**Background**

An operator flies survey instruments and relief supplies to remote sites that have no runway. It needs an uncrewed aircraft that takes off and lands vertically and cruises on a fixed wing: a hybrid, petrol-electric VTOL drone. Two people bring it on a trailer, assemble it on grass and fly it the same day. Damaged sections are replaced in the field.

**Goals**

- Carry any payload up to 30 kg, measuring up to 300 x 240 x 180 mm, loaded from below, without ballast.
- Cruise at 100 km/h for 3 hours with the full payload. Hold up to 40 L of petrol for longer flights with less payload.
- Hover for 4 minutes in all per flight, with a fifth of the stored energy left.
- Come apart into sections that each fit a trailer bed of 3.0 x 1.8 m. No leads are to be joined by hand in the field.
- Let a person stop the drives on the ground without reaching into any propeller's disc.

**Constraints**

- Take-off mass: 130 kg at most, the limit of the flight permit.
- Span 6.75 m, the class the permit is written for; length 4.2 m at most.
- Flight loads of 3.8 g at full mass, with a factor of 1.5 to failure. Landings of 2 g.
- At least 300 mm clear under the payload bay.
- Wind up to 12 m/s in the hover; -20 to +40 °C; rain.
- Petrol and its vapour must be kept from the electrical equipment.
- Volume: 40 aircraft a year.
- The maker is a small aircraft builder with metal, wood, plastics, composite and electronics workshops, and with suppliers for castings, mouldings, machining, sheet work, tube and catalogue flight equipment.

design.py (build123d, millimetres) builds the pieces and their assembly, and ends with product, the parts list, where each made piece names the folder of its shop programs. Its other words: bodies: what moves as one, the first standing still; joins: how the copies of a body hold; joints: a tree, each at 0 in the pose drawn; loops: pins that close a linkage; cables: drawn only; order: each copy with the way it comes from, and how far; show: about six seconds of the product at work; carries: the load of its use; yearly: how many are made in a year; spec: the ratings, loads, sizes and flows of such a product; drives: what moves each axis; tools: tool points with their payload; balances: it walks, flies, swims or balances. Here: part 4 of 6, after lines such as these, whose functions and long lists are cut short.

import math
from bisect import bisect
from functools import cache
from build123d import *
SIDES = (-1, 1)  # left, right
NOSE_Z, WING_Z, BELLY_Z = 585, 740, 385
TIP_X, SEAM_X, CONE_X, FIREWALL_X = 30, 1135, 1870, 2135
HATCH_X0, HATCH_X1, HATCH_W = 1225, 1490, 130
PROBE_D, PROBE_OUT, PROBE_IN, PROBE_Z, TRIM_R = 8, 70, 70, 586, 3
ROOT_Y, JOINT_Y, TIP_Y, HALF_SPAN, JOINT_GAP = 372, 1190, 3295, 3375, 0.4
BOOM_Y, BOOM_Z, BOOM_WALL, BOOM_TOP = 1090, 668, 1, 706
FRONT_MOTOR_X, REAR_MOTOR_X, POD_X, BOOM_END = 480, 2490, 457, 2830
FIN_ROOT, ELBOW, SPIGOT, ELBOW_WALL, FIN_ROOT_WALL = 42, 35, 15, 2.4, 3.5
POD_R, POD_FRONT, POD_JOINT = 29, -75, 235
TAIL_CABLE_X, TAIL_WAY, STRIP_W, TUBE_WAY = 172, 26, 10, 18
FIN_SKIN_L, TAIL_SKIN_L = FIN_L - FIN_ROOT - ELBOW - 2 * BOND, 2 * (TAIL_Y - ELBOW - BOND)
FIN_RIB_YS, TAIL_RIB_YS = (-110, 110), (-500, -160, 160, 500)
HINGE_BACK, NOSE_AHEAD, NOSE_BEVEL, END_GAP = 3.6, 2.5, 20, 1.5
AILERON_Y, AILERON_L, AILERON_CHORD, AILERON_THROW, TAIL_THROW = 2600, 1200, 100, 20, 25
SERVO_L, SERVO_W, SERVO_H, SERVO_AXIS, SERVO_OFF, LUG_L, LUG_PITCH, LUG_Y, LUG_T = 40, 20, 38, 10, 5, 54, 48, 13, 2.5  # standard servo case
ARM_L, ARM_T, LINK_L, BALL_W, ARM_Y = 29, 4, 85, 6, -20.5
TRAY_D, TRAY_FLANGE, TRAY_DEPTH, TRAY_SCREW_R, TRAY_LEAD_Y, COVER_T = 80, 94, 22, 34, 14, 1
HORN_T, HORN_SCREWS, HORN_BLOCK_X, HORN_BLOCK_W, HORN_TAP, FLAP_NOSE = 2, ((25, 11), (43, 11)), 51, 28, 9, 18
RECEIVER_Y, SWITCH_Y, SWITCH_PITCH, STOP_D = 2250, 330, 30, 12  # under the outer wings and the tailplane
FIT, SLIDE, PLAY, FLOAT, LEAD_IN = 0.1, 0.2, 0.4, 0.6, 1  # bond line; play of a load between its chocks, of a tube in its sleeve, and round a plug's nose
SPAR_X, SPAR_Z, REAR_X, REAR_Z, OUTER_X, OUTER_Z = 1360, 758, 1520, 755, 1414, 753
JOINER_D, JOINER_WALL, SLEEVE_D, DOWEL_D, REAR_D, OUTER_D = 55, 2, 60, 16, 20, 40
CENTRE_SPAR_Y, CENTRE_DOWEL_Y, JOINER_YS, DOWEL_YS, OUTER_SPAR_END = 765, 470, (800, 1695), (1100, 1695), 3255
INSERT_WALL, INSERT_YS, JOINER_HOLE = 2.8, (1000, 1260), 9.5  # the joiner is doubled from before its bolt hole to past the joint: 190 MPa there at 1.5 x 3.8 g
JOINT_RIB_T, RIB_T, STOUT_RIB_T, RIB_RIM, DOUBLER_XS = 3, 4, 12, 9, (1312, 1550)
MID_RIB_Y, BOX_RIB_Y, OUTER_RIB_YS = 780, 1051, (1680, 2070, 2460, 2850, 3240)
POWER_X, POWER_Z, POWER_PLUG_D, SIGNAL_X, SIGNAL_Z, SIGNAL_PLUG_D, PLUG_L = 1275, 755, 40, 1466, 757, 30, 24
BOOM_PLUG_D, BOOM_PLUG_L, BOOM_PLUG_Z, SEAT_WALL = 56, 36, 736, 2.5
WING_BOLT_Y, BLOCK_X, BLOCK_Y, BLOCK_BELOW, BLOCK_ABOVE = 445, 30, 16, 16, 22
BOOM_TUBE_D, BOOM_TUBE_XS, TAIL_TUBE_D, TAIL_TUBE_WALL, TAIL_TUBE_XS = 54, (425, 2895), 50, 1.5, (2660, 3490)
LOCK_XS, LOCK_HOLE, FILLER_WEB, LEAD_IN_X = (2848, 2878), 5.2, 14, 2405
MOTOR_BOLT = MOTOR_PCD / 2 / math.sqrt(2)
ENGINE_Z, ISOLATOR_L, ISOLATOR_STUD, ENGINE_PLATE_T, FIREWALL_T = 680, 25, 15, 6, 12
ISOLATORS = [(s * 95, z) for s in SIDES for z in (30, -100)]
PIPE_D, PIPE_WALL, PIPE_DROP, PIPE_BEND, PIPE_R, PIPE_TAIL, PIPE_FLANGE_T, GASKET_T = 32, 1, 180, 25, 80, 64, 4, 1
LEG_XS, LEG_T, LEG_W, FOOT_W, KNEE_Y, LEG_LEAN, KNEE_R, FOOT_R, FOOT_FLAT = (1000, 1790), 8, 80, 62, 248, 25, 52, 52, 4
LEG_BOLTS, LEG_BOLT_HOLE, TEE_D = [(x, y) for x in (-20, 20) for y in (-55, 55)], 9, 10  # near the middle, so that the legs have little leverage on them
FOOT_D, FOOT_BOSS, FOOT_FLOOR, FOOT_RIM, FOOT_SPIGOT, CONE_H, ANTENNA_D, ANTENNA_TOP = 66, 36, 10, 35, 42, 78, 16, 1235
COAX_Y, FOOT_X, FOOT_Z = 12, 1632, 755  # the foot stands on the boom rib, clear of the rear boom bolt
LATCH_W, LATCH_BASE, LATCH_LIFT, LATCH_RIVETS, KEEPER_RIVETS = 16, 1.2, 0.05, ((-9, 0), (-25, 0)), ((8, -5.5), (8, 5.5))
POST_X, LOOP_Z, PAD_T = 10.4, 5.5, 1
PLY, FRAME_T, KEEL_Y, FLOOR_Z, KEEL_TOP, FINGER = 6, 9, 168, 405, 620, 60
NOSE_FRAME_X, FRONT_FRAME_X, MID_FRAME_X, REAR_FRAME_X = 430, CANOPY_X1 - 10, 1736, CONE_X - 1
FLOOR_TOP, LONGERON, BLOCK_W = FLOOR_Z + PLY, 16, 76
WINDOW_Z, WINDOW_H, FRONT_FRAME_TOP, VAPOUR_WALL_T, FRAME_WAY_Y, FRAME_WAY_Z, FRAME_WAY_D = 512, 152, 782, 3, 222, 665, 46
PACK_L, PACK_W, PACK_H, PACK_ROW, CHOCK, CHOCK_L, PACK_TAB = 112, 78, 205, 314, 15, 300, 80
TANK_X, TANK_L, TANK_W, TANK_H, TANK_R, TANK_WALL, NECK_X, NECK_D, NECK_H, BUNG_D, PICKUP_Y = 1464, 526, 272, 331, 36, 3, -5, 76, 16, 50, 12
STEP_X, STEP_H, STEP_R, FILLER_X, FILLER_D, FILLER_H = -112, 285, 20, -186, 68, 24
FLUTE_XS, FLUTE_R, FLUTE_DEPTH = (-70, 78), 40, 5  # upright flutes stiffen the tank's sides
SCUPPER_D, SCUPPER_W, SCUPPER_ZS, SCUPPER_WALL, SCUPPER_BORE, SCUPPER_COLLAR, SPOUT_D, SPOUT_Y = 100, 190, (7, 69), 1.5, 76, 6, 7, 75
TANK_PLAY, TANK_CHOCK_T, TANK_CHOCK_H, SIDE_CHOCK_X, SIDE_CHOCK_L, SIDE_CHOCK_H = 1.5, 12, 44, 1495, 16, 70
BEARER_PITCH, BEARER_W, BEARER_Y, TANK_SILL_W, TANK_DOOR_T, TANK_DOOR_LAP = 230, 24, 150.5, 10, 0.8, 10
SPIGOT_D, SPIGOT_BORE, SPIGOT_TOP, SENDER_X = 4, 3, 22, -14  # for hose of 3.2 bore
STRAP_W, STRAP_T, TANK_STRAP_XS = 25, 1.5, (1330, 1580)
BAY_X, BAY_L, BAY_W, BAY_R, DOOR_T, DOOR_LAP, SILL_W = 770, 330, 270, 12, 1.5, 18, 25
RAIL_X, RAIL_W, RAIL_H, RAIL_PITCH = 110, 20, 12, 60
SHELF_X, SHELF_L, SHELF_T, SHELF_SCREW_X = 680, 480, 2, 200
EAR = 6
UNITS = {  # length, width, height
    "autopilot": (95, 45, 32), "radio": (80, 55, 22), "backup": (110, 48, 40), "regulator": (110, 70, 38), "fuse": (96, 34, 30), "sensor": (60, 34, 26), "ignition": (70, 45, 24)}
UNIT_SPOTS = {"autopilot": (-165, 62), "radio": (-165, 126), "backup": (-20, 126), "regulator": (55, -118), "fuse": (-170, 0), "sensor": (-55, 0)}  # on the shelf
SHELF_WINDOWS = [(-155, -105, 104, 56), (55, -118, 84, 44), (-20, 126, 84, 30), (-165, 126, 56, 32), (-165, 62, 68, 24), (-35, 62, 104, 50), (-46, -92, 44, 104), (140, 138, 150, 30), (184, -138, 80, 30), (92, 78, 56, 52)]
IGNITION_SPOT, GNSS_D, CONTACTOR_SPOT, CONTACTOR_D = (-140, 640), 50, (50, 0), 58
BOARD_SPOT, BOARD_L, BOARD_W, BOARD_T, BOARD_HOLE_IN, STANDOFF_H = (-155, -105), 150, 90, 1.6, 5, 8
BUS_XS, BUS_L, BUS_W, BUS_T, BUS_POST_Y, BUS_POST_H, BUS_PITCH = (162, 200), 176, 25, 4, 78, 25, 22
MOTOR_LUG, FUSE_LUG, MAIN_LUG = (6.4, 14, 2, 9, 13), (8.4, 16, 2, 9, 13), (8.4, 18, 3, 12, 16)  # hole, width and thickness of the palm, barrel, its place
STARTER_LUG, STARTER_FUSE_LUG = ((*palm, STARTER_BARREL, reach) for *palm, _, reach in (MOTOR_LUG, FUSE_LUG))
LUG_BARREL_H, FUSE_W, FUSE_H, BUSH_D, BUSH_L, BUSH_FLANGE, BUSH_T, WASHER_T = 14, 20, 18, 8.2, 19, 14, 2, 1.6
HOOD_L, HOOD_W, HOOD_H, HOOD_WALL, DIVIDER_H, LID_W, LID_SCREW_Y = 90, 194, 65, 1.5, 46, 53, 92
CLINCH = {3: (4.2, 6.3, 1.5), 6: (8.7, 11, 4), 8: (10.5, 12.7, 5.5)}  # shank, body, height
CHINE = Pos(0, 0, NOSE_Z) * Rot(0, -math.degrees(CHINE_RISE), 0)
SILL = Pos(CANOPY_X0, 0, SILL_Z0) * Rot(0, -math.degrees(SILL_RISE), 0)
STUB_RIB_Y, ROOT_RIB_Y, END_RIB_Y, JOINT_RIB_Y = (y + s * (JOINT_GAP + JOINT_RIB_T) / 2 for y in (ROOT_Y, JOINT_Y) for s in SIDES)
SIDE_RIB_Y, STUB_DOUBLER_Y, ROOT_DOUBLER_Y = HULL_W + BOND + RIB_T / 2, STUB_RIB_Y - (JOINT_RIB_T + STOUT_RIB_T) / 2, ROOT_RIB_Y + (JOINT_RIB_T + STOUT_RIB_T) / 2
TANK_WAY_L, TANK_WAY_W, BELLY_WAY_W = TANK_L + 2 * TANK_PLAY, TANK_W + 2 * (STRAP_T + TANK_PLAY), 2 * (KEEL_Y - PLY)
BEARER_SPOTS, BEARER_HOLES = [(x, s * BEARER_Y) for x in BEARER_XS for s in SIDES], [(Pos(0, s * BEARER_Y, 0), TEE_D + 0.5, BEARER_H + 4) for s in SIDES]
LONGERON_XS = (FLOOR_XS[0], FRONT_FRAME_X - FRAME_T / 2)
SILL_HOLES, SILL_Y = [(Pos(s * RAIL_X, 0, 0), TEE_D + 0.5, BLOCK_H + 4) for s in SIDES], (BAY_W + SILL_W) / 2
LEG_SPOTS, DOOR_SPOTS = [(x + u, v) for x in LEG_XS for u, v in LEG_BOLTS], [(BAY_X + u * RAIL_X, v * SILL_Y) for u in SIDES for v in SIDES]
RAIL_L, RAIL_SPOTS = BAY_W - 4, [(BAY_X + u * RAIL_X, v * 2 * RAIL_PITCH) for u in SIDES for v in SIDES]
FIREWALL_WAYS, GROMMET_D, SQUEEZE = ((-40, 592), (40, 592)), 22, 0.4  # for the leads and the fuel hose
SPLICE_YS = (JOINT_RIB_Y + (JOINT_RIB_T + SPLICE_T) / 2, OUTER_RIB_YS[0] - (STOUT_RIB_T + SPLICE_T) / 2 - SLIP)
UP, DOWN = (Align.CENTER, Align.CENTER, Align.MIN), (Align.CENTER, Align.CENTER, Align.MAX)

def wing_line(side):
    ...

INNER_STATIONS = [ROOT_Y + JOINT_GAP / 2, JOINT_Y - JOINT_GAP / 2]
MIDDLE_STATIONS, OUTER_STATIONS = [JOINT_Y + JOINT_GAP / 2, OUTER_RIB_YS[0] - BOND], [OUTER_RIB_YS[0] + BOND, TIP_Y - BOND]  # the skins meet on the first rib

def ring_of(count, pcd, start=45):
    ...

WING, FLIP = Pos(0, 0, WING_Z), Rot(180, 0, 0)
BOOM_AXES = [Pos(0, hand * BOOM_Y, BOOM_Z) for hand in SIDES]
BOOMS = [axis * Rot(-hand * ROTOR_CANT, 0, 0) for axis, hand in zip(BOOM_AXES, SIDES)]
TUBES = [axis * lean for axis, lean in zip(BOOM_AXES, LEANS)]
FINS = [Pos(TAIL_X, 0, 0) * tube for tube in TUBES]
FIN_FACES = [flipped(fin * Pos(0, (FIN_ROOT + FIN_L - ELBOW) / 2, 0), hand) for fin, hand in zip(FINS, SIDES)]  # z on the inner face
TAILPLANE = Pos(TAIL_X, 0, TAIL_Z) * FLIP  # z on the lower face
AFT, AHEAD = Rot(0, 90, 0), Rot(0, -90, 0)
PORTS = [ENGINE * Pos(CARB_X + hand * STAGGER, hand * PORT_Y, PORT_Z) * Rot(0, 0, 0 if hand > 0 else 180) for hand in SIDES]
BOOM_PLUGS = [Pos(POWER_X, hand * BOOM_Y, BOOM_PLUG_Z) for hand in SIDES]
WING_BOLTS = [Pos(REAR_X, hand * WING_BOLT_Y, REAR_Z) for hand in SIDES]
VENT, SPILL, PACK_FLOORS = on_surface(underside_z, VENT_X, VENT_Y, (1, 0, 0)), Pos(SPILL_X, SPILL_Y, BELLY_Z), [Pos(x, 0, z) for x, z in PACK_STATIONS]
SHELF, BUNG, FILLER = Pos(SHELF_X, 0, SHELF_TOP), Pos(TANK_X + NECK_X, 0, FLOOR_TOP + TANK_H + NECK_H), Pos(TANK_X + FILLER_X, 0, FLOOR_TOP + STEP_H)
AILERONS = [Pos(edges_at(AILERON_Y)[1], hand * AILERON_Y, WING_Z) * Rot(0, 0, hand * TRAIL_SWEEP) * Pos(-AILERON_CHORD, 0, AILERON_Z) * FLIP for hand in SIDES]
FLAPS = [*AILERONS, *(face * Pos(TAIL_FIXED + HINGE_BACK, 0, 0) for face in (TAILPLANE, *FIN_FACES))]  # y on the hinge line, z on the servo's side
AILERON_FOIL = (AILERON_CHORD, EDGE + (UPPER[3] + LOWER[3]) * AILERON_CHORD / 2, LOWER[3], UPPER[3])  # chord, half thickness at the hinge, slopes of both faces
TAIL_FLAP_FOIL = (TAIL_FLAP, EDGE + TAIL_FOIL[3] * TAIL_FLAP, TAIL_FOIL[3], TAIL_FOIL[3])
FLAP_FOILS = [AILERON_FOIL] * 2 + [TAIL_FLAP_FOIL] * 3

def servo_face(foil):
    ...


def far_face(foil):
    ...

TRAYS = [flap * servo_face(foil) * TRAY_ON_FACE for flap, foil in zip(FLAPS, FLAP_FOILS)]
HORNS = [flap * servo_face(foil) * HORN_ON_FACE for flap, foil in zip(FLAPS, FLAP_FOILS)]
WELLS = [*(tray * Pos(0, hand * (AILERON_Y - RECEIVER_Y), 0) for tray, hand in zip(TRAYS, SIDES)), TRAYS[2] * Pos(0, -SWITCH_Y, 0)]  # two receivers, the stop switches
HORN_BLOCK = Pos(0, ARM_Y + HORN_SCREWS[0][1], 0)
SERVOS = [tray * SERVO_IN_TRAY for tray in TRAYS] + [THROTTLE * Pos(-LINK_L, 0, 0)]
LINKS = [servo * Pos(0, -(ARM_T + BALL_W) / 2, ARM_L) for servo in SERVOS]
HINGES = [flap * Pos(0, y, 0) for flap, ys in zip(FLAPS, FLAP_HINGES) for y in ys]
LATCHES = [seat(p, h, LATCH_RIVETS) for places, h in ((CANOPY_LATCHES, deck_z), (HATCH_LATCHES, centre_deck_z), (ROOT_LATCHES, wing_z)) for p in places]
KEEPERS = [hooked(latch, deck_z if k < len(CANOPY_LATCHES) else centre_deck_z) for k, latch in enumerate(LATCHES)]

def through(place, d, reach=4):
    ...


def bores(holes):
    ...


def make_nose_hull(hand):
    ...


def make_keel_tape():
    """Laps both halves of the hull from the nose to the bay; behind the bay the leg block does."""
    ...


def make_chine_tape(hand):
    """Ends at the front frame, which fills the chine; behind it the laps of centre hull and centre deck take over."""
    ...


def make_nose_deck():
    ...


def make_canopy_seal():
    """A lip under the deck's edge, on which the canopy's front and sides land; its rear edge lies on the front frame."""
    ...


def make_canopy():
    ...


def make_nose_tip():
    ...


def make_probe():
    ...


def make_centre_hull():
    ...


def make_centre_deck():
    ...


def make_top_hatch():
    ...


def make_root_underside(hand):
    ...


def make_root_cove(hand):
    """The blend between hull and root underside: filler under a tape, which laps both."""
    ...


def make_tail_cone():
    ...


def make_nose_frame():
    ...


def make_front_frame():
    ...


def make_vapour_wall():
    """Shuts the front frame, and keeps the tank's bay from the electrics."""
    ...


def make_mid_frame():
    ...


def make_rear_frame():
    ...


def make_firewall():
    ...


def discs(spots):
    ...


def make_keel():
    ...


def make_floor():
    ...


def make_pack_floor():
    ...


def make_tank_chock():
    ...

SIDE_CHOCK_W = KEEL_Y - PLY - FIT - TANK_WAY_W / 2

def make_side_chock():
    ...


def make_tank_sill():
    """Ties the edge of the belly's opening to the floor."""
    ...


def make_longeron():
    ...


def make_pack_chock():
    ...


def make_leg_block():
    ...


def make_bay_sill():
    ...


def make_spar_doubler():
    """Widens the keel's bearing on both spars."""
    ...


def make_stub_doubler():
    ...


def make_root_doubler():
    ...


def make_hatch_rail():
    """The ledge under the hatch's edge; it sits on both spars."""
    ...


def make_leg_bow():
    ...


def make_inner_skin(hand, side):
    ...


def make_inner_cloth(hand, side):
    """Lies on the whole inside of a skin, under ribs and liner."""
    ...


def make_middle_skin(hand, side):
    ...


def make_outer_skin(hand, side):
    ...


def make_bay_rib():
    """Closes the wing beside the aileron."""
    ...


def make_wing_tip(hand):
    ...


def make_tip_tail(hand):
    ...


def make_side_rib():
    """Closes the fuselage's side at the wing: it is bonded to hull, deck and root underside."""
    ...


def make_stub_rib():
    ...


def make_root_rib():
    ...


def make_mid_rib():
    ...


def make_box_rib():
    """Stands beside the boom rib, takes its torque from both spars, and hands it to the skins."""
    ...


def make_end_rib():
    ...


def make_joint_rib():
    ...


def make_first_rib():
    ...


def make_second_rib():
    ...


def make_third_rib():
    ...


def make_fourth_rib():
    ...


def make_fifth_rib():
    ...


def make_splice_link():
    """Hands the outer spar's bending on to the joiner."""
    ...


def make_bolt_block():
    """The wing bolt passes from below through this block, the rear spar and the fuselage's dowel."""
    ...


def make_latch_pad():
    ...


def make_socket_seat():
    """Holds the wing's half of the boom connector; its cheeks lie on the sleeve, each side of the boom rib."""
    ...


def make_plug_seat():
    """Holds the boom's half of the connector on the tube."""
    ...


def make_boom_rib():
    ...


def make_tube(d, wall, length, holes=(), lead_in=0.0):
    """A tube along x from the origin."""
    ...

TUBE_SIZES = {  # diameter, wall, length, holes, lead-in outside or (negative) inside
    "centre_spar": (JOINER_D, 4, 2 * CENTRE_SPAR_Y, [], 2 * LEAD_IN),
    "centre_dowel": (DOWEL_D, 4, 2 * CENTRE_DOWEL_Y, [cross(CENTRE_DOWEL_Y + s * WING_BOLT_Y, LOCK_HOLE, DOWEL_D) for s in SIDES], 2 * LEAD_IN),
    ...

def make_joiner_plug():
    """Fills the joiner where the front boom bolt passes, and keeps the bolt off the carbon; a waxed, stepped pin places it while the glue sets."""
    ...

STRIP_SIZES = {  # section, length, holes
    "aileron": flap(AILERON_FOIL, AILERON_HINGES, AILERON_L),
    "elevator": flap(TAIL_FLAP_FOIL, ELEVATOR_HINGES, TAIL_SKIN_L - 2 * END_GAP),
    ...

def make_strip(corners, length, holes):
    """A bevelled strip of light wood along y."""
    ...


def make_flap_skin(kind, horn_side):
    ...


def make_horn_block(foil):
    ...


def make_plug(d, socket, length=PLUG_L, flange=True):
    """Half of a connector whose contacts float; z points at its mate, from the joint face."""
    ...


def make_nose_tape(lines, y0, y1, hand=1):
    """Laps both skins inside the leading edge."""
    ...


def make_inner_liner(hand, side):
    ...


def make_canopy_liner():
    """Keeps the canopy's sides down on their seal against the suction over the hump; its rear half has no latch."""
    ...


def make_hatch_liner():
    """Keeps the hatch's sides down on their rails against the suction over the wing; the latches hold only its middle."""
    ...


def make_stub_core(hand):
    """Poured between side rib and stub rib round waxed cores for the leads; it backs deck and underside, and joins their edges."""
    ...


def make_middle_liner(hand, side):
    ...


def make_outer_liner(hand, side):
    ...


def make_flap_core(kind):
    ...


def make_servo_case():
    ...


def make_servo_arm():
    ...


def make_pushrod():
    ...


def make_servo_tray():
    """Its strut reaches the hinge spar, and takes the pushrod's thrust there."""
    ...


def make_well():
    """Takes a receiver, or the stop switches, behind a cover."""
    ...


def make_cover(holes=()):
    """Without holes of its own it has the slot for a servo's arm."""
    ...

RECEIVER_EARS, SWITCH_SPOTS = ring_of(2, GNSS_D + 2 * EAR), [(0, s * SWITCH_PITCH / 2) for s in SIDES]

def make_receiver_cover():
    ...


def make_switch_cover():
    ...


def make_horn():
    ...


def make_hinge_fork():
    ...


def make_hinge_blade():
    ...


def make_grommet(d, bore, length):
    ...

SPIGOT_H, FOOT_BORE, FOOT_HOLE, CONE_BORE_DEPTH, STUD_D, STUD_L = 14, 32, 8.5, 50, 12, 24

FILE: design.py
def make_antenna():
    height = ANTENNA_TOP - FOOT_Z - FOOT_RIM - CONE_H
    with BuildPart() as antenna:
        Cylinder(ANTENNA_D / 2, height, align=UP)
        fillet(antenna.edges().sort_by(Axis.Z)[-1], 5)
        Cylinder(ANTENNA_D / 2 + 2, 28, align=UP)
        Cylinder(STUD_D / 2, STUD_L, align=DOWN)
    return antenna.part


def make_latch():
    """A small toggle latch with the seam at x = 0; body, lever and loop are one solid, shut"""
    with BuildPart() as latch:
        with BuildSketch():
            with Locations((-17, 0)):
                RectangleRounded(26, LATCH_W, 2)
            with Locations(*LATCH_RIVETS):
                Circle(1.25, mode=Mode.SUBTRACT)
        extrude(amount=LATCH_BASE)
        with BuildSketch(Plane.XZ):
            Polygon((-21.5, 0.5), (-12.5, 0.5), (-12.5, 10.5), (-21.5, 9), align=None)
        extrude(amount=LATCH_W / 2 - 2, both=True)
        with BuildSketch(Plane.XY.offset(LOOP_Z)):
            Polygon((-13, -6), (0, -6), (4, -3.2), (13, -3.2), (13, 3.2), (4, 3.2), (0, 6), (-13, 6), align=None)
            with Locations((POST_X + 0.03, 0), (LATCH_RIVETS[0][0] + 2.75, 0)):
                Rectangle(5.5, 4.4, align=(Align.MAX, Align.CENTER), mode=Mode.SUBTRACT)
        extrude(amount=2.5)
    return latch.part


def make_keeper():
    with BuildPart() as keeper:
        with BuildSketch():
            with Locations((8, 0)):
                RectangleRounded(10, LATCH_W, 2)
            with Locations(*KEEPER_RIVETS):
                Circle(1.25, mode=Mode.SUBTRACT)
        extrude(amount=LATCH_BASE)
        with Locations((POST_X, 0, 0)):
            Box(3.6, 3, LOOP_Z + 3, align=(Align.MAX, Align.CENTER, Align.MIN))
    return keeper.part


# ---------------------------------------------------------------- equipment

NECKS = [(NECK_X, NECK_D, TANK_H, NECK_H), (FILLER_X, FILLER_D, STEP_H, FILLER_H)]  # for the bung and the filler, both under the top hatch


def tank_body(depth):
    end, shift = TANK_L / 2 - depth, depth * math.tan(math.radians(22.5))
    foot, brow = (STEP_X + shift, STEP_H - depth), (STEP_X + TANK_H - STEP_H + shift, TANK_H - depth)
    corners = [(-end, depth), (end, depth), (end, TANK_H - depth), brow, foot, (-end, STEP_H - depth)]
    with BuildPart() as tank:
        with BuildSketch(Plane.XZ) as side:
            Polygon(*corners, align=None)
            for corner in corners:
                fillet(side.vertices().sort_by_distance((*corner, 0))[0], STEP_R + depth if corner == foot else TANK_R + 1 - depth)
        extrude(amount=TANK_W / 2 - depth, both=True)
        fillet([edge for face in tank.faces().filter_by(Axis.Y) for edge in face.edges()], TANK_R - depth)
        with Locations(*((x, s * (TANK_W / 2 + FLUTE_R - FLUTE_DEPTH)) for x in FLUTE_XS for s in SIDES)):
            Cylinder(FLUTE_R + depth, TANK_H, align=UP, mode=Mode.SUBTRACT)
        for x, d, top, height in NECKS:
            with Locations((x, 0, top - 10)):
                Cylinder(d / 2 - depth, height + 10 - depth, align=UP)
            for z, radius in ((top + height - depth, 7 - depth), (top - depth, 4 + depth)):
                fillet([e for e in tank.edges().filter_by(GeomType.CIRCLE) if (e.arc_center - Vector(x, 0, z)).length < 0.01], radius)
    return tank.part


TANK_HOLES = [through(Pos(x, 0, top + height), BUNG_D) for x, _, top, height in NECKS]


def make_tank():
    outer, inner = tank_body(0), tank_body(TANK_WALL)
    with BuildPart() as tank:
        add(outer)
        add(inner, mode=Mode.SUBTRACT)
        add(bores(TANK_HOLES), mode=Mode.SUBTRACT)
    return tank.part


def make_tank_bung():
    with BuildPart() as bung:
        Cylinder(BUNG_D / 2 + 5, 5, align=UP)
        Cylinder((BUNG_D + SQUEEZE) / 2, 14, align=DOWN)
        with Locations((0, PICKUP_Y, 0), (0, -PICKUP_Y, 0)):
            Cylinder(SPIGOT_D / 2, SPIGOT_TOP, align=UP)
        with Locations((0, PICKUP_Y, 5)):  # the cock and its lever
            Box(12, 10, 9, align=UP)
            with Locations((6, 0, 4.5)):
                Box(20, 3, 6, align=(Align.MIN, Align.CENTER, Align.CENTER))
        with Locations((SENDER_X, 0, 10)):
            Cylinder(5, 5, align=DOWN)
            Cylinder(3, TANK_H + 18, align=DOWN)
        with Locations((0, PICKUP_Y, 0)):
            Cylinder(3.5, TANK_H, align=DOWN)
        with Locations((0, PICKUP_Y, -TANK_H + 18)):
            Cylinder(9, 24, align=DOWN)
        with Locations((0, PICKUP_Y, SPIGOT_TOP), (0, -PICKUP_Y, SPIGOT_TOP)):
            Cylinder(SPIGOT_BORE / 2, TANK_H + 2 * SPIGOT_TOP, align=DOWN, mode=Mode.SUBTRACT)
    return bung.part


def make_filler_cap():
    with BuildPart() as cap:
        Cylinder(BUNG_D / 2 + 4, 5, align=UP)
        chamfer(cap.edges().sort_by(Axis.Z)[-1], 1.5)
        Cylinder((BUNG_D + SQUEEZE) / 2, 14, align=DOWN)
        Box(44, 14, 10, align=UP)  # the lever that swells its rubber
    return cap.part


SPOUT_Z, COLLAR_Z = SCUPPER_ZS[0] + SCUPPER_WALL + SPOUT_D / 2 - 0.5, SCUPPER_ZS[0] - 2

def make_scupper():
    """A cup round the filler; what is spilt or overflows runs out of its spout, and by a hose through the belly."""
    with BuildPart() as cup:
        for depth, mode in ((0, Mode.ADD), (SCUPPER_WALL, Mode.SUBTRACT)):
            for z, width in zip((SCUPPER_ZS[0] + depth, SCUPPER_ZS[1]), (SCUPPER_D + 2, SCUPPER_W)):
                with BuildSketch(Plane.XY.offset(z)):
                    Ellipse(SCUPPER_D / 2 - depth, width / 2 - depth)
            loft(mode=mode)
        with Locations((0, 0, COLLAR_Z)):
            Cylinder(SCUPPER_BORE / 2 + 2, SCUPPER_COLLAR, align=UP)
            Cylinder(SCUPPER_BORE / 2, SCUPPER_COLLAR, align=UP, mode=Mode.SUBTRACT)
        with Locations(Pos(0, SPOUT_Y, SPOUT_Z) * Rot(90, 0, 0)):
            Cylinder(SPOUT_D / 2, SPOUT_Y - SCUPPER_D / 2, align=UP)
            Cylinder(SPOUT_D / 2 - 1, SPOUT_Y - SCUPPER_D / 2 + 4, align=UP, mode=Mode.SUBTRACT)
    return cup.part


def make_strap(width, height, radius):
    """Webbing round a load of that size and the board under it."""
    with BuildPart() as strap:
        for grow, mode in ((STRAP_T, Mode.ADD), (0, Mode.SUBTRACT)):
            with BuildSketch(Plane.YZ) as loop:
                with Locations((0, -PLY - grow)):
                    Rectangle(width + 2 * grow, height + PLY + 2 * grow, align=(Align.CENTER, Align.MIN))
                fillet(loop.vertices().group_by(Axis.Y)[-1], radius + grow)
            extrude(amount=STRAP_W / 2, both=True, mode=mode)
        with Locations((0, -70, height)):
            Box(STRAP_W + 6, 36, 9, align=UP)
    return strap.part


def make_pack():
    with BuildPart() as pack:
        Box(PACK_L, PACK_W, PACK_H, align=UP)
        fillet(pack.edges(), 4)
        with Locations((PACK_L / 2 - 20, 0, PACK_H)):
            Box(18, 36, 14, align=UP)
    return pack.part


RAIL_THREADS = [(Pos(0, k * RAIL_PITCH, RAIL_H), 6, RAIL_H) for k in range(-2, 3)]  # the inner three take the payload


def make_payload_rail():
    with BuildPart() as rail:
        Box(RAIL_W, RAIL_L, RAIL_H, align=UP)
        add(bores(RAIL_THREADS), mode=Mode.SUBTRACT)
    return rail.part


def make_payload_door():
    """The payload is bolted to the door's rails and raised into the bay with it."""
    with BuildPart() as door:
        with BuildSketch():
            with Locations((BAY_X, 0)):
                RectangleRounded(BAY_L + 2 * DOOR_LAP, BAY_W + 2 * SILL_W, BAY_R + DOOR_LAP)
            add(discs([(*spot, LEG_BOLT_HOLE) for spot in DOOR_SPOTS] + [(*spot, 6.6) for spot in RAIL_SPOTS]), mode=Mode.SUBTRACT)
        extrude(amount=-DOOR_T)
    return door.part


HOOD_X = sum(BUS_XS) / 2
EARS = [(x + s * (UNITS[name][0] / 2 + EAR), y) for name, (x, y) in UNIT_SPOTS.items() for s in SIDES] + [(CONTACTOR_SPOT[0], CONTACTOR_SPOT[1] + s * (CONTACTOR_D / 2 + EAR)) for s in SIDES]
HOOD_EARS = [(HOOD_X, s * (HOOD_W / 2 + EAR)) for s in SIDES]
BOARD_HOLES = [(u * (BOARD_L / 2 - BOARD_HOLE_IN), v * (BOARD_W / 2 - BOARD_HOLE_IN)) for u in (-1, 0, 1) for v in SIDES]
STANDOFFS = [(BOARD_SPOT[0] + x, BOARD_SPOT[1] + y) for x, y in BOARD_HOLES]
BUS_POSTS = [(x, s * BUS_POST_Y) for x in BUS_XS for s in SIDES]
SHELF_SCREWS = [(u * SHELF_SCREW_X, v * (KEEL_Y + LONGERON / 2)) for u in SIDES for v in SIDES]
BUS_STUDS = [(k - 2.5) * BUS_PITCH for k in range(6)]  # two left motors, starter, battery, two right motors
STARTER_STUD, MAIN_STUD, MOTOR_STUDS = 2, 3, (0, 1, 4, 5)
STUD_LUGS = [{MAIN_STUD: MAIN_LUG, STARTER_STUD: STARTER_LUG}.get(k, MOTOR_LUG) for k in range(len(BUS_STUDS))]
SHELF_NUT_SPOTS = EARS + STANDOFFS + HOOD_EARS


def make_shelf():
    with BuildPart() as shelf:
        with BuildSketch():
            RectangleRounded(SHELF_L, 2 * (KEEL_Y + LONGERON), 12)
            add(discs([(*s, CLINCH[3][0]) for s in SHELF_NUT_SPOTS] + [(*s, 6.6) for s in BUS_POSTS] + [(*s, 3.4) for s in SHELF_SCREWS]), mode=Mode.SUBTRACT)
            for x, y, length, width in SHELF_WINDOWS:
                with Locations((x, y)):
                    RectangleRounded(length, width, 10, mode=Mode.SUBTRACT)
        extrude(amount=-SHELF_T)
    return shelf.part


def eared(length):
    with BuildSketch() as ears:
        SlotCenterToCenter(length + 2 * EAR, 12)
        with GridLocations(length + 2 * EAR, 0, 2, 1):
            Circle(1.7, mode=Mode.SUBTRACT)
    return ears.sketch


def make_unit(name):
    """A bought case with two ears and two sockets on top."""
    length, width, height = UNITS[name]
    with BuildPart() as unit:
        Box(length, width, height, align=UP)
        fillet(unit.edges().filter_by(Axis.Z), 4)
        chamfer(unit.faces().sort_by(Axis.Z)[-1].edges(), 1.5)
        extrude(eared(length), amount=2)
        with Locations((0, 0, height)), GridLocations(length / 2, 0, 2, 1):
            Box(12, width / 2, 6, align=UP)
    return unit.part


def make_receiver():
    with BuildPart() as receiver:
        Cylinder(GNSS_D / 2, 18, align=UP)
        fillet(receiver.edges().sort_by(Axis.Z)[-1], 7)
        extrude(eared(GNSS_D), amount=2)
    return receiver.part


def make_contactor():
    with BuildPart() as contactor:
        Cylinder(CONTACTOR_D / 2, 58, align=UP)
        extrude(eared(CONTACTOR_D), amount=2)
        with Locations((0, 0, 58)):
            Box(46, 26, 14, align=UP)
    return contactor.part


def make_board():
    with BuildPart() as board:
        with BuildSketch():
            Rectangle(BOARD_L, BOARD_W)
            with Locations(*BOARD_HOLES):
                Circle(1.6, mode=Mode.SUBTRACT)
        extrude(amount=BOARD_T)
    return board.part


def make_standoff():
    with BuildPart() as standoff:
        with BuildSketch():
            RegularPolygon(2.75, 6, major_radius=False)
        extrude(amount=STANDOFF_H)
        Cylinder(1.5, 5, align=DOWN)
        with Locations((0, 0, STANDOFF_H)):
            Hole(1.5, 6)
    return standoff.part


def make_bus_post():
    with BuildPart() as post:
        with BuildSketch():
            RegularPolygon(10, 6, major_radius=False)
        extrude(amount=BUS_POST_H)
        Cylinder(3, 10, align=UP, mode=Mode.SUBTRACT)
        with Locations((0, 0, BUS_POST_H)):
            Hole(3, 10)
    return post.part


def make_bus_bar():
    with BuildPart() as bar:
        with BuildSketch():
            RectangleRounded(BUS_W, BUS_L, 3)
            add(discs([(0, s * BUS_POST_Y, 6.6) for s in SIDES] + [(0, y, CLINCH[8 if k == MAIN_STUD else 6][0]) for k, y in enumerate(BUS_STUDS)]), mode=Mode.SUBTRACT)
        extrude(amount=BUS_T)
    return bar.part


def make_cable_lug(hole, width, thickness, barrel_d, reach):
    with BuildPart() as lug:
        with BuildSketch():
            with Locations((reach / 2 - 1, 0)):
                SlotOverall(reach - 2 + width, width)
            Circle(hole / 2, mode=Mode.SUBTRACT)
        extrude(amount=thickness)
        with Locations((reach, 0, 0)):
            Cylinder(barrel_d / 2, LUG_BARREL_H, align=UP)
    return lug.part


def make_stud_fuse():
    """Lies between bar and lug."""
    with BuildPart() as fuse:
        Box(FUSE_W, FUSE_W, FUSE_H, align=UP)
        fillet(fuse.edges().filter_by(Axis.Z), 3)
        Cylinder(FUSE_LUG[0] / 2, FUSE_H, align=UP, mode=Mode.SUBTRACT)
    return fuse.part


def make_fuse_bush():
    """Keeps the screw and its washer off the lug and the fuse, so that the fuse is the only path."""
    with BuildPart() as bush:
        Cylinder(BUSH_FLANGE / 2, BUSH_T, align=UP)
        Cylinder(BUSH_D / 2, BUSH_L, align=DOWN)
        Hole(3.1)
    return bush.part


def make_bus_hood():
    """A wall round both bars and between them, which stays on the shelf. The leads are laid into its open notches with their lugs on."""
    with BuildPart() as hood:
        Box(HOOD_L, HOOD_W, HOOD_H, align=UP)
        fillet(hood.edges().filter_by(Axis.Z), 5)
        with BuildSketch():
            RectangleRounded(HOOD_L - 2 * HOOD_WALL, HOOD_W - 2 * HOOD_WALL, 5 - HOOD_WALL)
        extrude(amount=HOOD_H - HOOD_WALL, mode=Mode.SUBTRACT)
        Box(HOOD_WALL, HOOD_W, DIVIDER_H, align=UP)
        with GridLocations(0, 2 * LID_SCREW_Y, 1, 2):
            Cylinder(4.2, HOOD_H - HOOD_WALL, align=UP)
        with BuildSketch():
            add(eared(HOOD_W), rotation=90)
            Rectangle(HOOD_L, HOOD_W - HOOD_WALL, mode=Mode.SUBTRACT)
        extrude(amount=2)
        with BuildSketch(Plane.XY.offset(HOOD_H)):
            Rectangle(LID_W, HOOD_W)
            for y, (*_, d, reach) in zip(BUS_STUDS, STUD_LUGS):
                with Locations((0, y)):
                    SlotCenterToCenter(BUS_XS[1] - BUS_XS[0] + 2 * reach, d - 0.5)
        extrude(amount=-HOOD_WALL, mode=Mode.SUBTRACT)
        with Locations((0, 0, HOOD_H - HOOD_WALL)), GridLocations(0, 2 * LID_SCREW_Y, 1, 2):
            Hole(1.15, 11)
    return hood.part


def make_bus_lid():
    """Lies between the two rows of leads, and comes off without moving them; it bares every screw and fuse."""
    with BuildPart() as lid:
        with BuildSketch():
            Rectangle(LID_W - 2 * SLIDE, HOOD_W)
            with GridLocations(0, 2 * LID_SCREW_Y, 1, 2):
                Circle(1.7, mode=Mode.SUBTRACT)
        extrude(amount=HOOD_WALL)
    return lid.part


# ---------------------------------------------------------------- standard parts

def make_cap_screw(d, length):
    """ISO 4762"""
    head, key = {3: (5.5, 2.5), 4: (7, 3), 5: (8.5, 4), 6: (10, 5), 8: (13, 6)}[d]
    with BuildPart() as screw:
        Cylinder(head / 2, d, align=UP)
        chamfer(screw.edges().sort_by(Axis.Z)[-1], d / 10)
        Cylinder(d / 2, length, align=DOWN)
        with BuildSketch(Plane.XY.offset(d)):
            RegularPolygon(key / 2, 6, major_radius=False)
        extrude(amount=-0.55 * d, mode=Mode.SUBTRACT)
    return screw.part


def make_button_screw(d, length):
    """ISO 7380"""
    head, high, key = {4: (7.6, 2.2, 2.5), 6: (10.5, 3.3, 4), 8: (14, 4.4, 5)}[d]
    with BuildPart() as screw:
        Cylinder(head / 2, high, align=UP)
        fillet(screw.edges().sort_by(Axis.Z)[-1], 0.8 * high)
        Cylinder(d / 2, length, align=DOWN)
        with BuildSketch(Plane.XY.offset(high)):
            RegularPolygon(key / 2, 6, major_radius=False)
        extrude(amount=-0.6 * high, mode=Mode.SUBTRACT)
    return screw.part


def make_tapping_screw(d, length):
    with BuildPart() as screw:
        Cylinder(0.95 * d, 0.83 * d, align=UP)
        fillet(screw.edges().sort_by(Axis.Z)[-1], 0.35 * d)
        Cylinder(d / 2, length - 0.8 * d, align=DOWN)
        with Locations((0, 0, 0.8 * d - length)):
            Cone(0.1 * d, d / 2, 0.8 * d, align=DOWN)
        with Locations((0, 0, 0.83 * d)):
            Box(d, d / 5, 0.4 * d, align=DOWN, mode=Mode.SUBTRACT)
            Box(d / 5, d, 0.4 * d, align=DOWN, mode=Mode.SUBTRACT)
    return screw.part


def make_lock_nut(d):
    """ISO 10511"""
    flats, body, high = {3: (5.5, 2.4, 4), 5: (8, 4.7, 6.2)}[d]
    with BuildPart() as nut:
        with BuildSketch():
            RegularPolygon(flats / 2, 6, major_radius=False)
        extrude(amount=body)
        Cylinder(0.45 * flats, high, align=UP)
        Cylinder(d / 2, high, align=UP, mode=Mode.SUBTRACT)
    return nut.part


def make_washer():
    """ISO 7089, M6"""
    with BuildPart() as washer:
        Cylinder(6, WASHER_T, align=UP)
        Cylinder(3.2, WASHER_T, align=UP, mode=Mode.SUBTRACT)
    return washer.part


def make_hexagon_bolt(length):
    """ISO 4017, M8"""
    with BuildPart() as bolt:
        with BuildSketch():
            RegularPolygon(6.5, 6, major_radius=False)
        extrude(amount=5.3)
        Cylinder(4, length, align=DOWN)
    return bolt.part


def make_tee_nut():
    with BuildPart() as nut:
        Cylinder(11, 1.5, align=UP)
        Cylinder(TEE_D / 2, 9.5, align=DOWN)
        Cylinder(4, 22, mode=Mode.SUBTRACT)
    return nut.part


def make_clinch_nut(d):
    shank, body, high = CLINCH[d]
    with BuildPart() as nut:
        Cylinder(body / 2, high, align=UP)
        Cylinder(shank / 2, 0.9, align=DOWN)
        Cylinder(d / 2, 2 * high, mode=Mode.SUBTRACT)
    return nut.part


def make_rivet(grip):
    with BuildPart() as rivet:
        Cylinder(2.1, 1.4, align=UP)
        with Locations((0, 0, -grip)):
            Cylinder(2.1, 1.4, align=DOWN)
        fillet([rivet.edges().sort_by(Axis.Z)[k] for k in (0, -1)], 1.2)
        Cylinder(1.2, grip, align=DOWN)
    return rivet.part


def make_stop_switch():
    with BuildPart() as switch:
        Box(30, 18, 17, align=DOWN)
        Cylinder(STOP_D / 2, 10, align=UP)
        with Locations((0, 0, 10)):
            Cone(2, 3, 14, align=UP)
        with Locations((0, 0, 13)):
            Cylinder(4.5, 9, align=UP)  # the sleeve that is pulled to unlock it
        with Locations((0, 0, -17)), GridLocations(20, 0, 2, 1):
            Box(4, 6, 4, align=DOWN)
    return switch.part


def make_switch_nut():
    """ISO 4035"""
    with BuildPart() as nut:
        with BuildSketch():
            RegularPolygon(9, 6, major_radius=False)
            Circle(STOP_D / 2, mode=Mode.SUBTRACT)
        extrude(amount=6)
    return nut.part


# ---------------------------------------------------------------- where the pieces stand

ACROSS, ALONG = Plane.YZ.location, Rot(90, 0, 0)  # of a plate sketched across the aircraft, and along it
OUTWARD = [Rot(0, 0, 90 * hand) for hand in SIDES]
CROSSWISE = Rot(0, 0, 90)


def ribs_at(y, z=WING_Z):
    return [Pos(0, hand * y, z) * ALONG for hand in SIDES]


def tubes_at(x, y, z):
    return [Pos(x, hand * y, z) * out for hand, out in zip(SIDES, OUTWARD)]


def on_booms(xs, booms=BOOMS):
    return [boom * Pos(x, 0, 0) * ACROSS for boom in booms for x in xs]


def plugs_at(x, y, z, facing):
    return [Pos(x, hand * (y - facing * JOINT_GAP / 2), z) * Rot(-90 * hand * facing, 0, 0) for hand in SIDES]


def each(places, spots):
    return [place * spot for place in places for spot in spots]


def spots(points, z=0.0):
    return [Pos(x, y, z) for x, y in points]


def lifted(places, z):
    return [place * Pos(0, 0, z) for place in places]


def copies(piece, places):
    return [place * piece for place in places]


SHELL_GRIP, SKIN_GRIP = 2.9, 3.2
RING_XS = [x + s * MOTOR_BOLT for x in (FRONT_MOTOR_X, REAR_MOTOR_X) for s in SIDES]
MOUNTS = [Pos(FIREWALL_X, y, ENGINE_Z + z) * AFT for y, z in ISOLATORS]
LOCKS = [tube * Pos(x, 0, 0) for tube in TUBES for x in LOCK_XS]
PINS = [link * Pos(x, 0, 0) * ALONG for link in LINKS for x in (0, LINK_L)]  # z toward the screw's head
PIN_GRIPS = [ARM_T, HORN_T] * 5 + [ARM_T] * 2
TAIL_RIBS = each([TAILPLANE], [Pos(0, y, 0) * ALONG for y in TAIL_RIB_YS]) + each(FIN_FACES, [Pos(0, y, 0) * ALONG for y in FIN_RIB_YS])
PACKS = [PACK_FLOORS[0] * Pos(0, (k - 1.5) * (PACK_ROW - PACK_W) / 3, 0) for k in range(4)]
UNIT_PLACES = {**{name: SHELF * Pos(*spot) for name, spot in UNIT_SPOTS.items()}, "ignition": Pos(FIREWALL_X, *IGNITION_SPOT) * AFT}
RECEIVERS, SWITCHES = each(WELLS[:2], [Rot(0, 0, 45) * FLIP]), each(WELLS[2:], spots(SWITCH_SPOTS))
CONTACTOR, BOARD = SHELF * Pos(*CONTACTOR_SPOT) * CROSSWISE, SHELF * Pos(*BOARD_SPOT, STANDOFF_H)
BUS_BARS = [SHELF * Pos(x, 0, BUS_POST_H) for x in BUS_XS]
STUDS = [[bar * Pos(0, y, BUS_T) * Rot(0, 0, turn) for y in BUS_STUDS] for bar, turn in zip(BUS_BARS, (180, 0))]  # plus, minus
LUGS = [[stud * Pos(0, 0, FUSE_H * (pole == 0 and k != MAIN_STUD)) for k, stud in enumerate(bar)] for pole, bar in enumerate(STUDS)]
BRANCHES = (*MOTOR_STUDS, STARTER_STUD)
UNIT_SCREWS = each([SHELF], spots(EARS, 2)) + each([BOARD], spots(BOARD_HOLES, BOARD_T)) + each([SHELF], spots(HOOD_EARS, 2))
SERVO_SCREWS = [SERVOS[-1] * Pos(SERVO_AXIS - SERVO_L / 2 + s * LUG_PITCH / 2, LUG_Y, 0) * ALONG for s in SIDES]
MAIN_LUGS, FUSE_BUSHES = [bar[MAIN_STUD] for bar in LUGS], lifted([LUGS[0][k] for k in BRANCHES], FUSE_LUG[2])
BUS_LID = SHELF * Pos(HOOD_X, 0, HOOD_H - HOOD_WALL)
HORN_FACES, FAR_FACES = ([flap * face(foil) for flap, foil in zip(FLAPS, FLAP_FOILS)] for face in (servo_face, far_face))
INNER_TAPE_YS, OUTER_TAPE_YS = (ROOT_RIB_Y + JOINT_RIB_T, END_RIB_Y - JOINT_RIB_T), (JOINT_RIB_Y + JOINT_RIB_T, TIP_Y - 1)
TAIL_TAPE_Y, FIN_TAPE_Y = (length / 2 - SPIGOT - 1 for length in (TAIL_SKIN_L, FIN_SKIN_L))
TAIL_SOCKETS, TAIL_PLUGS = each(TUBES, [Pos(TAIL_TUBE_XS[0] - JOINT_GAP, 0, 0) * AFT]), each(TUBES, [Pos(TAIL_TUBE_XS[0], 0, 0) * AFT * FLIP])
TUBE_WAYS = each(TUBES, [Pos(LEAD_IN_X, 0, BOOM_TUBE_D / 2) * FLIP]) + each(FINS, [Pos(TAIL_CABLE_X, POD_R + 1, 0) * ALONG])  # z into the tube
FLANGES = lifted(PORTS, -GASKET_T)
SHELL_RIVETS = each(LATCHES[:6], spots(LATCH_RIVETS, LATCH_BASE)) + each(KEEPERS, spots(KEEPER_RIVETS, LATCH_BASE))

if __name__ == "__main__":
    assembly = Compound(children=[
        Pos(0, 0, FLOOR_Z) * make_floor(),  # Floor
        *copies(make_keel(), ribs_at(KEEL_Y - PLY / 2, 0)),  # Keel
        Pos(NOSE_FRAME_X, 0, 0) * ACROSS * make_nose_frame(),  # Nose frame
        Pos(FRONT_FRAME_X, 0, 0) * ACROSS * make_front_frame(),  # Front frame
        Pos(FRONT_FRAME_X + FRAME_T / 2, 0, 0) * ACROSS * make_vapour_wall(),  # Vapour wall
        *copies(make_grommet(FRAME_WAY_D, FRAME_WAY_D - 6, FRAME_T), [Pos(FRONT_FRAME_X - FRAME_T / 2, s * FRAME_WAY_Y, FRAME_WAY_Z) * AFT for s in SIDES]),  # Frame grommet
        Pos(MID_FRAME_X, 0, 0) * ACROSS * make_mid_frame(),  # Mid frame
        Pos(REAR_FRAME_X, 0, 0) * ACROSS * make_rear_frame(),  # Rear frame
        Pos(FIREWALL_X - FIREWALL_T / 2, 0, 0) * ACROSS * make_firewall(),  # Firewall
        *copies(make_longeron(), [Pos(LONGERON_XS[0], s * (KEEL_Y + LONGERON / 2), KEEL_TOP) for s in SIDES]),  # Longeron
        *copies(make_leg_block(), [Pos(x, 0, FLOOR_Z) for x in LEG_XS]),  # Leg block
        *copies(make_bay_sill(), [Pos(BAY_X, s * SILL_Y, FLOOR_Z) for s in SIDES]),  # Bay sill
        *copies(make_pack_floor(), PACK_FLOORS),  # Pack floor
        *copies(make_pack_chock(), each(PACK_FLOORS, [Pos(s * ((PACK_L + CHOCK) / 2 + SLIDE), 0, CHOCK / 2) for s in SIDES])),  # Pack chock
        *copies(make_tank_chock(), [Pos(TANK_X + s * (TANK_WAY_L + TANK_CHOCK_T) / 2, 0, FLOOR_TOP + TANK_CHOCK_H / 2) for s in SIDES]),  # Tank chock
        *copies(make_side_chock(), [Pos(SIDE_CHOCK_X, s * (TANK_WAY_W + SIDE_CHOCK_W) / 2, FLOOR_TOP) for s in SIDES]),  # Side chock
        *copies(make_tank_sill(), [Pos(TANK_X, s * (BELLY_WAY_W + TANK_SILL_W) / 2, FLOOR_Z) for s in SIDES]),  # Tank sill
        *copies(make_hatch_rail(), ribs_at(HATCH_W, 0)),  # Hatch rail
        CHINE * make_nose_hull(-1),  # Left nose hull
        CHINE * make_nose_hull(1),  # Right nose hull
        Pos() * make_keel_tape(),  # Keel tape
        Pos() * make_chine_tape(-1),  # Left chine tape
        Pos() * make_chine_tape(1),  # Right chine tape
        CHINE * make_nose_deck(),  # Nose deck
        CHINE * make_canopy_seal(),  # Canopy seal
        CHINE * make_nose_tip(),  # Nose tip
        Pos(-PROBE_OUT, 0, PROBE_Z) * AFT * make_probe(),  # Airspeed probe
        SILL * make_canopy(),  # Canopy
        Pos() * make_canopy_liner(),  # Canopy liner
        Pos() * make_centre_hull(),  # Centre hull
        WING * make_centre_deck(),  # Centre deck
        WING * make_top_hatch(),  # Top hatch
        WING * make_hatch_liner(),  # Hatch liner
        WING * make_root_underside(-1),  # Left root underside
        WING * make_root_underside(1),  # Right root underside
        Pos() * make_root_cove(-1),  # Left root cove
        Pos() * make_root_cove(1),  # Right root cove
        WING * make_stub_core(-1),  # Left stub core
        WING * make_stub_core(1),  # Right stub core
        Pos() * make_tail_cone(),  # Tail cone
        *copies(make_leg_bow(), [Pos(x, 0, 0) for x in LEG_XS]),  # Leg bow
        *copies(make_button_screw(8, 35), each(spots(LEG_SPOTS, BELLY_Z - LEG_T), [FLIP])),  # Leg bolt
        *copies(make_tee_nut(), spots(LEG_SPOTS + DOOR_SPOTS, FLOOR_TOP) + each(MOUNTS, [Pos(0, 0, -FIREWALL_T) * FLIP]) + spots(BEARER_SPOTS, FLOOR_TOP)),  # Tee nut
        *copies(make_latch(), LATCHES),  # Latch
        *copies(make_keeper(), KEEPERS),  # Keeper
        *copies(make_rivet(SHELL_GRIP), SHELL_RIVETS),  # Shell rivet
        *copies(make_rivet(SKIN_GRIP), each(LATCHES[6:], spots(LATCH_RIVETS, LATCH_BASE))),  # Skin rivet
        *copies(make_latch_pad(), lifted(LATCHES[6:], LATCH_BASE + PAD_T - SKIN_GRIP)),  # Latch pad

        Pos(SPAR_X, -CENTRE_SPAR_Y, SPAR_Z) * CROSSWISE * make_tube(*TUBE_SIZES["centre_spar"]),  # Centre spar
        Pos(REAR_X, -CENTRE_DOWEL_Y, REAR_Z) * CROSSWISE * make_tube(*TUBE_SIZES["centre_dowel"]),  # Centre dowel
        *copies(make_spar_doubler(), ribs_at(KEEL_Y + PLY / 2, 0)),  # Spar doubler
        *copies(make_side_rib(), ribs_at(SIDE_RIB_Y)),  # Side rib
        *copies(make_stub_doubler(), ribs_at(STUB_DOUBLER_Y)),  # Stub doubler
        *copies(make_root_doubler(), ribs_at(ROOT_DOUBLER_Y)),  # Root doubler
        *copies(make_stub_rib(), ribs_at(STUB_RIB_Y)),  # Stub rib
        *copies(make_root_rib(), ribs_at(ROOT_RIB_Y)),  # Root rib
        *copies(make_mid_rib(), ribs_at(MID_RIB_Y)),  # Mid rib
        *copies(make_box_rib(), ribs_at(BOX_RIB_Y)),  # Box rib
        *copies(make_boom_rib(), ribs_at(BOOM_Y, 0)),  # Boom rib
        *copies(make_end_rib(), ribs_at(END_RIB_Y)),  # End rib
        *copies(make_tube(*TUBE_SIZES["sleeve"]), tubes_at(SPAR_X, INNER_STATIONS[0], SPAR_Z)),  # Spar sleeve
        *copies(make_tube(*TUBE_SIZES["rear_spar"]), tubes_at(REAR_X, INNER_STATIONS[0], REAR_Z)),  # Rear spar
        *copies(make_bolt_block(), WING_BOLTS),  # Bolt block
        *copies(make_cap_screw(5, 35), each(WING_BOLTS, [Pos(0, 0, -BLOCK_BELOW) * FLIP])),  # Wing bolt
        WING * make_inner_skin(-1, 1),  # Left inner upper skin
        WING * make_inner_skin(-1, -1),  # Left inner lower skin
        WING * make_inner_skin(1, 1),  # Right inner upper skin
        WING * make_inner_skin(1, -1),  # Right inner lower skin
        WING * make_inner_cloth(-1, 1),  # Left inner upper cloth
        WING * make_inner_cloth(-1, -1),  # Left inner lower cloth
        WING * make_inner_cloth(1, 1),  # Right inner upper cloth
        WING * make_inner_cloth(1, -1),  # Right inner lower cloth
        WING * make_nose_tape(wing_line, *INNER_TAPE_YS, -1),  # Left inner tape
        WING * make_nose_tape(wing_line, *INNER_TAPE_YS, 1),  # Right inner tape
        WING * make_inner_liner(-1, 1),  # Left inner upper liner
        WING * make_inner_liner(-1, -1),  # Left inner lower liner
        WING * make_inner_liner(1, 1),  # Right inner upper liner
        WING * make_inner_liner(1, -1),  # Right inner lower liner
        *copies(make_plug(POWER_PLUG_D, True), plugs_at(POWER_X, ROOT_Y, POWER_Z, 1)),  # Power socket
        *copies(make_plug(POWER_PLUG_D, False), plugs_at(POWER_X, ROOT_Y, POWER_Z, -1)),  # Power plug
        *copies(make_plug(SIGNAL_PLUG_D, True), plugs_at(SIGNAL_X, ROOT_Y, SIGNAL_Z, 1) + plugs_at(SIGNAL_X, JOINT_Y, SIGNAL_Z, 1) + TAIL_SOCKETS),  # Signal socket
        *copies(make_plug(SIGNAL_PLUG_D, False), plugs_at(SIGNAL_X, ROOT_Y, SIGNAL_Z, -1) + plugs_at(SIGNAL_X, JOINT_Y, SIGNAL_Z, -1) + TAIL_PLUGS),  # Signal plug
        *copies(make_socket_seat(), BOOM_PLUGS),  # Socket seat
        *copies(make_plug(BOOM_PLUG_D, True, BOOM_PLUG_L, False), each(BOOM_PLUGS, [FLIP])),  # Boom socket
        *copies(make_plug(BOOM_PLUG_D, False, BOOM_PLUG_L, False), lifted(BOOM_PLUGS, -JOINT_GAP)),  # Boom plug
        *copies(make_plug_seat(), each(BOOM_AXES, [Pos(POWER_X, 0, 0)])),  # Plug seat
        *copies(make_joint_rib(), ribs_at(JOINT_RIB_Y)),  # Joint rib
        *copies(make_first_rib(), ribs_at(OUTER_RIB_YS[0])),  # First rib
        *copies(make_second_rib(), ribs_at(OUTER_RIB_YS[1])),  # Second rib
        *copies(make_third_rib(), ribs_at(OUTER_RIB_YS[2])),  # Third rib
        *copies(make_fourth_rib(), ribs_at(OUTER_RIB_YS[3])),  # Fourth rib
        *copies(make_fifth_rib(), ribs_at(OUTER_RIB_YS[4])),  # Fifth rib
        *copies(make_tube(*TUBE_SIZES["joiner"]), tubes_at(SPAR_X, JOINER_YS[0], SPAR_Z)),  # Wing joiner
        *copies(make_tube(*TUBE_SIZES["insert"]), tubes_at(SPAR_X, INSERT_YS[0], SPAR_Z)),  # Joiner insert
        *copies(make_joiner_plug(), tubes_at(SPAR_X, BOOM_Y, SPAR_Z)),  # Joiner plug

        *copies(make_splice_link(), ribs_at(SPLICE_YS[0], 0) + ribs_at(SPLICE_YS[1], 0)),  # Splice link
        *copies(make_tube(*TUBE_SIZES["outer_dowel"]), tubes_at(REAR_X, DOWEL_YS[0], REAR_Z)),  # Outer dowel
        *copies(make_tube(OUTER_D, 2, OUTER_SPAR_END - MIDDLE_STATIONS[0]), tubes_at(OUTER_X, MIDDLE_STATIONS[0], OUTER_Z)),  # Outer spar
        WING * make_middle_skin(-1, 1),  # Left middle upper skin
        WING * make_middle_skin(-1, -1),  # Left middle lower skin
        WING * make_middle_skin(1, 1),  # Right middle upper skin
        WING * make_middle_skin(1, -1),  # Right middle lower skin
        WING * make_outer_skin(-1, 1),  # Left outer upper skin
        WING * make_outer_skin(-1, -1),  # Left outer lower skin
        WING * make_outer_skin(1, 1),  # Right outer upper skin
        WING * make_outer_skin(1, -1),  # Right outer lower skin
        WING * make_nose_tape(wing_line, *OUTER_TAPE_YS, -1),  # Left outer tape
        WING * make_nose_tape(wing_line, *OUTER_TAPE_YS, 1),  # Right outer tape
        WING * make_middle_liner(-1, 1),  # Left middle upper liner
        WING * make_middle_liner(-1, -1),  # Left middle lower liner
        WING * make_middle_liner(1, 1),  # Right middle upper liner
        WING * make_middle_liner(1, -1),  # Right middle lower liner
        WING * make_outer_liner(-1, 1),  # Left outer upper liner
        WING * make_outer_liner(-1, -1),  # Left outer lower liner
        WING * make_outer_liner(1, 1),  # Right outer upper liner
        WING * make_outer_liner(1, -1),  # Right outer lower liner
        WING * make_wing_tip(-1),  # Left wing tip
        WING * make_wing_tip(1),  # Right wing tip
        WING * make_tip_tail(-1),  # Left tip tail
        WING * make_tip_tail(1),  # Right tip tail

        *copies(make_strip(*STRIP_SIZES["aileron_spar"]), FLAPS[:2]),  # Aileron spar
        *copies(make_bay_rib(), each(AILERONS, [Pos(0, s * (AILERON_L / 2 + END_GAP + RIB_T / 2), 0) * ALONG for s in SIDES])),  # Bay rib
        FLAPS[2] * make_strip(*STRIP_SIZES["elevator_spar"]),  # Elevator spar
        *copies(make_strip(*STRIP_SIZES["rudder_spar"]), FLAPS[3:]),  # Rudder spar
        *copies(make_strip(*STRIP_SIZES["aileron"]), FLAPS[:2]),  # Aileron
        FLAPS[2] * make_strip(*STRIP_SIZES["elevator"]),  # Elevator
        *copies(make_strip(*STRIP_SIZES["rudder"]), FLAPS[3:]),  # Rudder
        *copies(make_flap_skin("aileron", True), HORN_FACES[:2]),  # Aileron lower skin
        *copies(make_flap_skin("aileron", False), FAR_FACES[:2]),  # Aileron upper skin
        HORN_FACES[2] * make_flap_skin("elevator", True),  # Elevator lower skin
        FAR_FACES[2] * make_flap_skin("elevator", False),  # Elevator upper skin
        *copies(make_flap_skin("rudder", True), HORN_FACES[3:]),  # Rudder inner skin
        *copies(make_flap_skin("rudder", False), FAR_FACES[3:]),  # Rudder outer skin
        *copies(make_flap_core("aileron"), FLAPS[:2]),  # Aileron core
        FLAPS[2] * make_flap_core("elevator"),  # Elevator core
        *copies(make_flap_core("rudder"), FLAPS[3:]),  # Rudder core
        *copies(make_horn_block(AILERON_FOIL), each(FLAPS[:2], [HORN_BLOCK])),  # Aileron horn block
        *copies(make_horn_block(TAIL_FLAP_FOIL), each(FLAPS[2:], [HORN_BLOCK])),  # Tail horn block
        *copies(make_hinge_fork(), HINGES),  # Hinge fork
        *copies(make_hinge_blade(), HINGES),  # Hinge blade
        *copies(make_servo_tray(), TRAYS),  # Servo tray
        *copies(make_cover(), TRAYS),  # Servo cover
        *copies(make_well(), WELLS),  # Well
        *copies(make_receiver_cover(), WELLS[:2]),  # Receiver cover
        *copies(make_receiver(), RECEIVERS),  # Satellite receiver
        *copies(make_cap_screw(3, 8), each(WELLS[:2], lifted(RECEIVER_EARS, COVER_T))),  # Receiver screw
        *copies(make_lock_nut(3), each(WELLS[:2], each(lifted(RECEIVER_EARS, -2), [FLIP]))),  # Receiver nut
        WELLS[2] * make_switch_cover(),  # Switch cover
        *copies(make_stop_switch(), SWITCHES),  # Stop switch
        *copies(make_switch_nut(), lifted(SWITCHES, COVER_T)),  # Switch nut
        *copies(make_tapping_screw(2.9, 9.5), each(TRAYS + WELLS, lifted(ring_of(4, 2 * TRAY_SCREW_R, 0), COVER_T))),  # Cover screw
        *copies(make_servo_case(), SERVOS),  # Servo
        *copies(make_servo_arm(), SERVOS),  # Servo arm
        *copies(make_pushrod(), LINKS),  # Pushrod
        *copies(make_horn(), HORNS),  # Horn
        *copies(make_cap_screw(3, 10), each(HORNS, spots(HORN_SCREWS, HORN_T))),  # Horn screw
